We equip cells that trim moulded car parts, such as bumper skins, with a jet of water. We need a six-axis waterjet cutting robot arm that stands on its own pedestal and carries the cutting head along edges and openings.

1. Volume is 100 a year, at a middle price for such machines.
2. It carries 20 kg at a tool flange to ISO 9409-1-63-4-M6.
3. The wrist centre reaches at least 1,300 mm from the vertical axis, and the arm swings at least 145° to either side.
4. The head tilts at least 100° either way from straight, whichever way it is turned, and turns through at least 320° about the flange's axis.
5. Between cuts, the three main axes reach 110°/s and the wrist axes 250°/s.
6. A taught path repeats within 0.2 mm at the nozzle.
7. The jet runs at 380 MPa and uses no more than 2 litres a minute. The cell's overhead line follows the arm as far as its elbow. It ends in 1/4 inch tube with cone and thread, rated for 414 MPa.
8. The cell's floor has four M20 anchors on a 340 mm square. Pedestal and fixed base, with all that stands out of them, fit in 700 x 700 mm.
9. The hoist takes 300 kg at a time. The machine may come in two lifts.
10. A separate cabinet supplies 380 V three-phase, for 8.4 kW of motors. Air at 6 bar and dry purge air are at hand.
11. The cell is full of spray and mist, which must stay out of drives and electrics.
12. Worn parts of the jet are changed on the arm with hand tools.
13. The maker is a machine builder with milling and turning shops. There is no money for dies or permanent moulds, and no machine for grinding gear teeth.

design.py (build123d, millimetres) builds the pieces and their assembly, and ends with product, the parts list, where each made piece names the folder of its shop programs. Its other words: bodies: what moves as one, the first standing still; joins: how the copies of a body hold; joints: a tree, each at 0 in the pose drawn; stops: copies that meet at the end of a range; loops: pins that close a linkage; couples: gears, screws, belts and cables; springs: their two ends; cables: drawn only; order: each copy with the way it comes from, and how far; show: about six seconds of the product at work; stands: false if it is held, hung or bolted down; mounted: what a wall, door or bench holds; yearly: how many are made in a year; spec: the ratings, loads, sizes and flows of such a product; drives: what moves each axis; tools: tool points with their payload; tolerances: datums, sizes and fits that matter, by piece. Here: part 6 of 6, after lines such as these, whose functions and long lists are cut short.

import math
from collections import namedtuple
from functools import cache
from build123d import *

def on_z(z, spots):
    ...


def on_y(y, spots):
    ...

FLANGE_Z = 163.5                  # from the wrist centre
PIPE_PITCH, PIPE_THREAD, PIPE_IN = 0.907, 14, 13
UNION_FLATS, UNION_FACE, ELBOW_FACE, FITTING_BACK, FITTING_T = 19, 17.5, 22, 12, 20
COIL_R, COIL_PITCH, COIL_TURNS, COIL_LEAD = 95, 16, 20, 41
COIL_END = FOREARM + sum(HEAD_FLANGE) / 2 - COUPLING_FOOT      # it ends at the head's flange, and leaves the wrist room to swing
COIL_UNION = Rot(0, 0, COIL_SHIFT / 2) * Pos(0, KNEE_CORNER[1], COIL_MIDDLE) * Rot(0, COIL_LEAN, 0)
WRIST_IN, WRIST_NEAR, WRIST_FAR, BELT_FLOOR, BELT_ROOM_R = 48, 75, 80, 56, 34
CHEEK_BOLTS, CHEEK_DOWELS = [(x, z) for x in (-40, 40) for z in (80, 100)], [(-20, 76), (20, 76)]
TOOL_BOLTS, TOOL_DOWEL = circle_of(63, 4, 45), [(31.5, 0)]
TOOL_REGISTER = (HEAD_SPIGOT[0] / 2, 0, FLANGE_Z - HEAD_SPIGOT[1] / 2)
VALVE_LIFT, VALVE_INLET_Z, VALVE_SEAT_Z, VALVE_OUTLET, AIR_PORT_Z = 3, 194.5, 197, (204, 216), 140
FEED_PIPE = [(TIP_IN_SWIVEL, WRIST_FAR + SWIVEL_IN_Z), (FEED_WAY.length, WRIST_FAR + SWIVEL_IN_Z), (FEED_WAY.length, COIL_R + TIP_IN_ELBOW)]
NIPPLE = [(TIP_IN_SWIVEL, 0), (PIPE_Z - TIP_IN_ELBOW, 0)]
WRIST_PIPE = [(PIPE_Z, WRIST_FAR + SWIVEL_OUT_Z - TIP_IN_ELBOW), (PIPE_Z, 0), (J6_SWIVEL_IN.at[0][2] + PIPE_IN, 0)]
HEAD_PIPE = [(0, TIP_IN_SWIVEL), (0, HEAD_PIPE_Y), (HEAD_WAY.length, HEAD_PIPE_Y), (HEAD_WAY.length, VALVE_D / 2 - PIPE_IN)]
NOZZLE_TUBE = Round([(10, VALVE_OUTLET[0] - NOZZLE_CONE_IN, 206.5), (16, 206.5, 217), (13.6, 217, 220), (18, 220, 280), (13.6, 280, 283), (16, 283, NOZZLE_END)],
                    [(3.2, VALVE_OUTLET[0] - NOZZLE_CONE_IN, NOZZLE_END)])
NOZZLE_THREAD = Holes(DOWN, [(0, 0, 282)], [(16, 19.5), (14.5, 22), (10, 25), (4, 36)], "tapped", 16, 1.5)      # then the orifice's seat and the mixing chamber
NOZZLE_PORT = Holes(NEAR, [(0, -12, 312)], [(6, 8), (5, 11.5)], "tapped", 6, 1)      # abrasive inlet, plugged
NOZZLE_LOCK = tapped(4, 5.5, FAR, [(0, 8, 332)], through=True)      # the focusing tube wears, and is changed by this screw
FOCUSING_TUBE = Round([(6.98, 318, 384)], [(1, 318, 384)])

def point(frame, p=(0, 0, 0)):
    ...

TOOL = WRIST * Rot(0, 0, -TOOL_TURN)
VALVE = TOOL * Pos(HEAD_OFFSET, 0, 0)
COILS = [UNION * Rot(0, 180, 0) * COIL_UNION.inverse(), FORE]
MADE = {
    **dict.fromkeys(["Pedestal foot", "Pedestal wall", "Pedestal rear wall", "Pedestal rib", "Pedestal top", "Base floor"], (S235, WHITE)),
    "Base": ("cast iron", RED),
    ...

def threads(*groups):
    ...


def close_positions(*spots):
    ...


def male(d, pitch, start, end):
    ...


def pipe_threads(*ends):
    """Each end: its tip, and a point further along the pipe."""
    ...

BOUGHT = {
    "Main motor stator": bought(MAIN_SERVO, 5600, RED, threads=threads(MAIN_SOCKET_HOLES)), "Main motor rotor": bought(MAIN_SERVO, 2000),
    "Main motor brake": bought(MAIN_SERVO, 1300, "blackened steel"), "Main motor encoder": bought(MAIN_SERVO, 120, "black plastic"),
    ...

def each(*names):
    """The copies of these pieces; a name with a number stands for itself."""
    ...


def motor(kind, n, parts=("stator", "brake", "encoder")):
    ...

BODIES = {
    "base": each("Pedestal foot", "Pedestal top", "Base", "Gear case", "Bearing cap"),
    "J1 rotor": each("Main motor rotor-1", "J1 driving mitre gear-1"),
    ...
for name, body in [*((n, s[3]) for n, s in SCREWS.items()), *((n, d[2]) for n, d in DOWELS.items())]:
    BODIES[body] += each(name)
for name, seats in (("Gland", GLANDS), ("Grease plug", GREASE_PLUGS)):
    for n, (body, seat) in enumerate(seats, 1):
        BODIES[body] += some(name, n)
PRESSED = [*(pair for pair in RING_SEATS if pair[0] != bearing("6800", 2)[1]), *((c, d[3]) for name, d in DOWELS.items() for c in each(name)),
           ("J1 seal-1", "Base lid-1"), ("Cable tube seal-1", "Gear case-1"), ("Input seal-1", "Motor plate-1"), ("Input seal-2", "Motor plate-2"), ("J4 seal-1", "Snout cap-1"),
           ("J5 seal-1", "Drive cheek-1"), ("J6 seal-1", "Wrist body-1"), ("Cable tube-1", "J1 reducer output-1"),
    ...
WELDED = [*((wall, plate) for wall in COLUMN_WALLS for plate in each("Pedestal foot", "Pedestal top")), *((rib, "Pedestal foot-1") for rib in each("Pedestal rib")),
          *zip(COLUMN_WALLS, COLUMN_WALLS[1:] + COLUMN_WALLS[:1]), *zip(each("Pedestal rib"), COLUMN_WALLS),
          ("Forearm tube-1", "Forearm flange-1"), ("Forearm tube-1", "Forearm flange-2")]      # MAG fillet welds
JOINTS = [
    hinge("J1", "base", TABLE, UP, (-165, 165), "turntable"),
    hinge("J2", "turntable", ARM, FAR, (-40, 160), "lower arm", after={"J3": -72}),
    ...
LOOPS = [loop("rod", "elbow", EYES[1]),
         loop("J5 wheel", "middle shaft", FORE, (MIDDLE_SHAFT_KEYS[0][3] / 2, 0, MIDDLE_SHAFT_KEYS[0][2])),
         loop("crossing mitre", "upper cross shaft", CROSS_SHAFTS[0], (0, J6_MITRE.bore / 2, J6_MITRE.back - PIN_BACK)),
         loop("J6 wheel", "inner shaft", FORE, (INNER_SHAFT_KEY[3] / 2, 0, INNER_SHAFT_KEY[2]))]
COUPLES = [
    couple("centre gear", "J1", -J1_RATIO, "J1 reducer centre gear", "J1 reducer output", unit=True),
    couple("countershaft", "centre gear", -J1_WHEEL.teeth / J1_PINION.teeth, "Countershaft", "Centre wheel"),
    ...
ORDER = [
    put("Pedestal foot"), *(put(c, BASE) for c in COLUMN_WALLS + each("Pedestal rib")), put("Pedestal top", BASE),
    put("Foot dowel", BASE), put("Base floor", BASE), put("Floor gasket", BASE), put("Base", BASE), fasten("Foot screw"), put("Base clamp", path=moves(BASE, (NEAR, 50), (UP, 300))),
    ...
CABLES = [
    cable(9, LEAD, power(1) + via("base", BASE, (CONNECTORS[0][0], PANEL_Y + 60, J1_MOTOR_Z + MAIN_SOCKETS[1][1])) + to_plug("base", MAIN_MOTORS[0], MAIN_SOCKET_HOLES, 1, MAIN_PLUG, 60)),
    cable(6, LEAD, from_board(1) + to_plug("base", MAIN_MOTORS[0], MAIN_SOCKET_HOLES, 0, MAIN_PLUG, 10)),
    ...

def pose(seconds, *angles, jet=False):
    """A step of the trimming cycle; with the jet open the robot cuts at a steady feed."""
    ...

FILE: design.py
# Along the edge of the bumper's long window in steps of 150, with the nozzle square to the skin and 8 off it
CUT = [(-18.4, 15.1, -36.5, 7.7, 16.2, 45), (-13.1, 19, -45.1, 10.3, 20.9, 30), (-7.6, 21.3, -50.2, 8.6, 24.4, 15), (-2.2, 21.7, -50.9, 0, 25.2, 0),
       (3.6, 20, -46.4, -7.6, 22.1, -15), (9.9, 16.4, -38.2, -8.7, 16.9, -30), (15.9, 10.8, -26.3, -6.5, 10.5, -45)]
APPROACH, PARKED = (-18.4, 20, -36.5, 7.7, 16.2, 45), (40, 75, -62, 80, 45, -90)
PIPES = {"Feed pipe": FEED_PIPE, "Nipple": NIPPLE, "Wrist pipe": WRIST_PIPE, "Head pipe": HEAD_PIPE,
         "Coil": [point(COIL_UNION, (PIPE_IN - UNION_FACE, 0, 0)), point(COIL_UNION, (-UNION_FACE, 0, 0)), (0, COIL_R, COIL_END), (-COIL_LEAD, COIL_R, COIL_END)]}
PLANNED = {"Nozzle tube": male(16, 1.5, *NOZZLE_TUBE.outside[1][1:]) + male(16, 1.5, *NOZZLE_TUBE.outside[-1][1:]), "Nozzle nut": threads(NOZZLE_THREAD, NOZZLE_PORT, NOZZLE_LOCK),
           **{name: pipe_threads(corners[:2], corners[:-3:-1]) for name, corners in PIPES.items()}}

product = {
    "name": "Six-axis waterjet trimming robot",
    "yearly": 100,      # it works behind the fence and the interlocked door of its cell, which are left out
    "pieces": {**{name: {"folder": name.lower().replace(" ", "_"), "material": material, "finish": finish, **({"threads": PLANNED[name]} if name in PLANNED else {})}
                  for name, (material, finish) in MADE.items()}, **BOUGHT},
    "tolerances": {"together": [["Pedestal top", "Base"], ["Base lid", "Gear case"], ["Elbow housing", "Rear plate"]],
                   "Wrist body": close_positions(*on_y(WRIST_IN - 3, CHEEK_DOWELS)), "Drive cheek": close_positions(*on_y(WRIST_IN + 3, CHEEK_DOWELS)),
                   "Tool flange": close_positions(TOOL_REGISTER, *on_z(FLANGE_Z - 3, TOOL_DOWEL)), "Head bracket": close_positions(TOOL_REGISTER, *on_z(FLANGE_Z + 3, TOOL_DOWEL))},
    "bodies": BODIES,
    "joins": [*([a, b, "press"] for a, b in PRESSED), *([a, b, "weld"] for a, b in WELDED), ["Valve body-1", "Head bracket-1", "clamp"],
              *([half, held, "clamp"] for half in each("Stem clamp") for held in each("Torque tube", "J6 swivel stem")),
              *([tie, "Forearm tube-1", "tie"] for tie in each("Hose tie")),
              ["Cable bush-1", "Cable tube-1", "snap"], ["Circlip-1", "Middle shaft-1", "snap"], *([clip, "Lower arm-1", "snap"] for clip in each("Bore circlip")),
              ["Well grommet-1", "Well cover-1", "snap"], ["Arm grommet-1", "Lower arm-1", "snap"], ["Window plug-1", "Lower arm-1", "snap"]],
    "joints": JOINTS,
    "loops": LOOPS,
    "springs": [{"copy": "Coil-1", "from": ["elbow", point(COILS[0], PIPES["Coil"][-1])], "to": ["forearm", point(COILS[0], PIPES["Coil"][0])]}],
    "couples": COUPLES,
    "stops": [{"joint": "valve", "at": 0, "between": ["Valve needle-1", "Valve body-1"]}, {"joint": "valve", "at": VALVE_LIFT, "between": ["Valve needle-1", "Valve actuator-1"]}],
    # Rated: the motor's torque through its gearing at 70 to 80% efficiency, or the reducer's own limit where that is lower
    "drives": [
        {"joint": "J1", "by": motor("Main", 1, ("stator", "rotor")), "rated": 650, "peak": 1900, "speed": 150, "brake": True},
        {"joint": "J2", "by": motor("Main", 2, ("stator", "rotor")), "rated": 780, "peak": 1960, "speed": 125, "brake": True},
        {"joint": "J3", "by": motor("Main", 3, ("stator", "rotor")), "rated": 455, "peak": 1365, "speed": 222, "brake": True, "with": "J2"},
        {"joint": "J4", "by": motor("Wrist", 1, ("stator", "rotor")), "rated": 75, "peak": 220, "speed": 300, "brake": True},
        {"joint": "J5", "by": motor("Wrist", 2, ("stator", "rotor")), "rated": 52, "peak": 107, "speed": 300, "brake": True, "with": "J4"},
        {"joint": "J6", "by": motor("Wrist", 3, ("stator", "rotor")), "rated": 33, "peak": 73, "speed": 360, "brake": True, "with": "J5"}],      # and with J4
    "tools": [{"on": "Tool flange-1", "at": point(TOOL, (0, 0, FLANGE_Z)), "payload_kg": 20}],
    "cables": CABLES,
    "order": ORDER,
    "show": [pose(1, *APPROACH), pose(0.3, *CUT[0]), pose(0.1, *CUT[0], jet=True), *(pose(0.4, *step, jet=True) for step in CUT[1:]), pose(0.1, *CUT[-1]),
             pose(1.3, *PARKED), pose(1.3, 0, 0, 0, 0, 0, 0)],
    "stands": False, "mounted": ["Pedestal foot-1", "Bumper-1"],      # the floor's anchors hold the pedestal, the cell's fixture the workpiece
    "spec": {"grams": 457000, "mates": [["Tool flange-1", "PCD 63"]], "volts": 380, "watts": 8400,
             "flows": [{"of": "water", "bar": 3800, "in": point(VALVE, (0, 4, VALVE_INLET_Z)), "out": point(VALVE, (0, 0, FOCUSING_TUBE.outside[0][2] - 2)),
                        "open": {"valve": VALVE_LIFT}, "shut": {"valve": 0}, "bore": 0.25}]}}
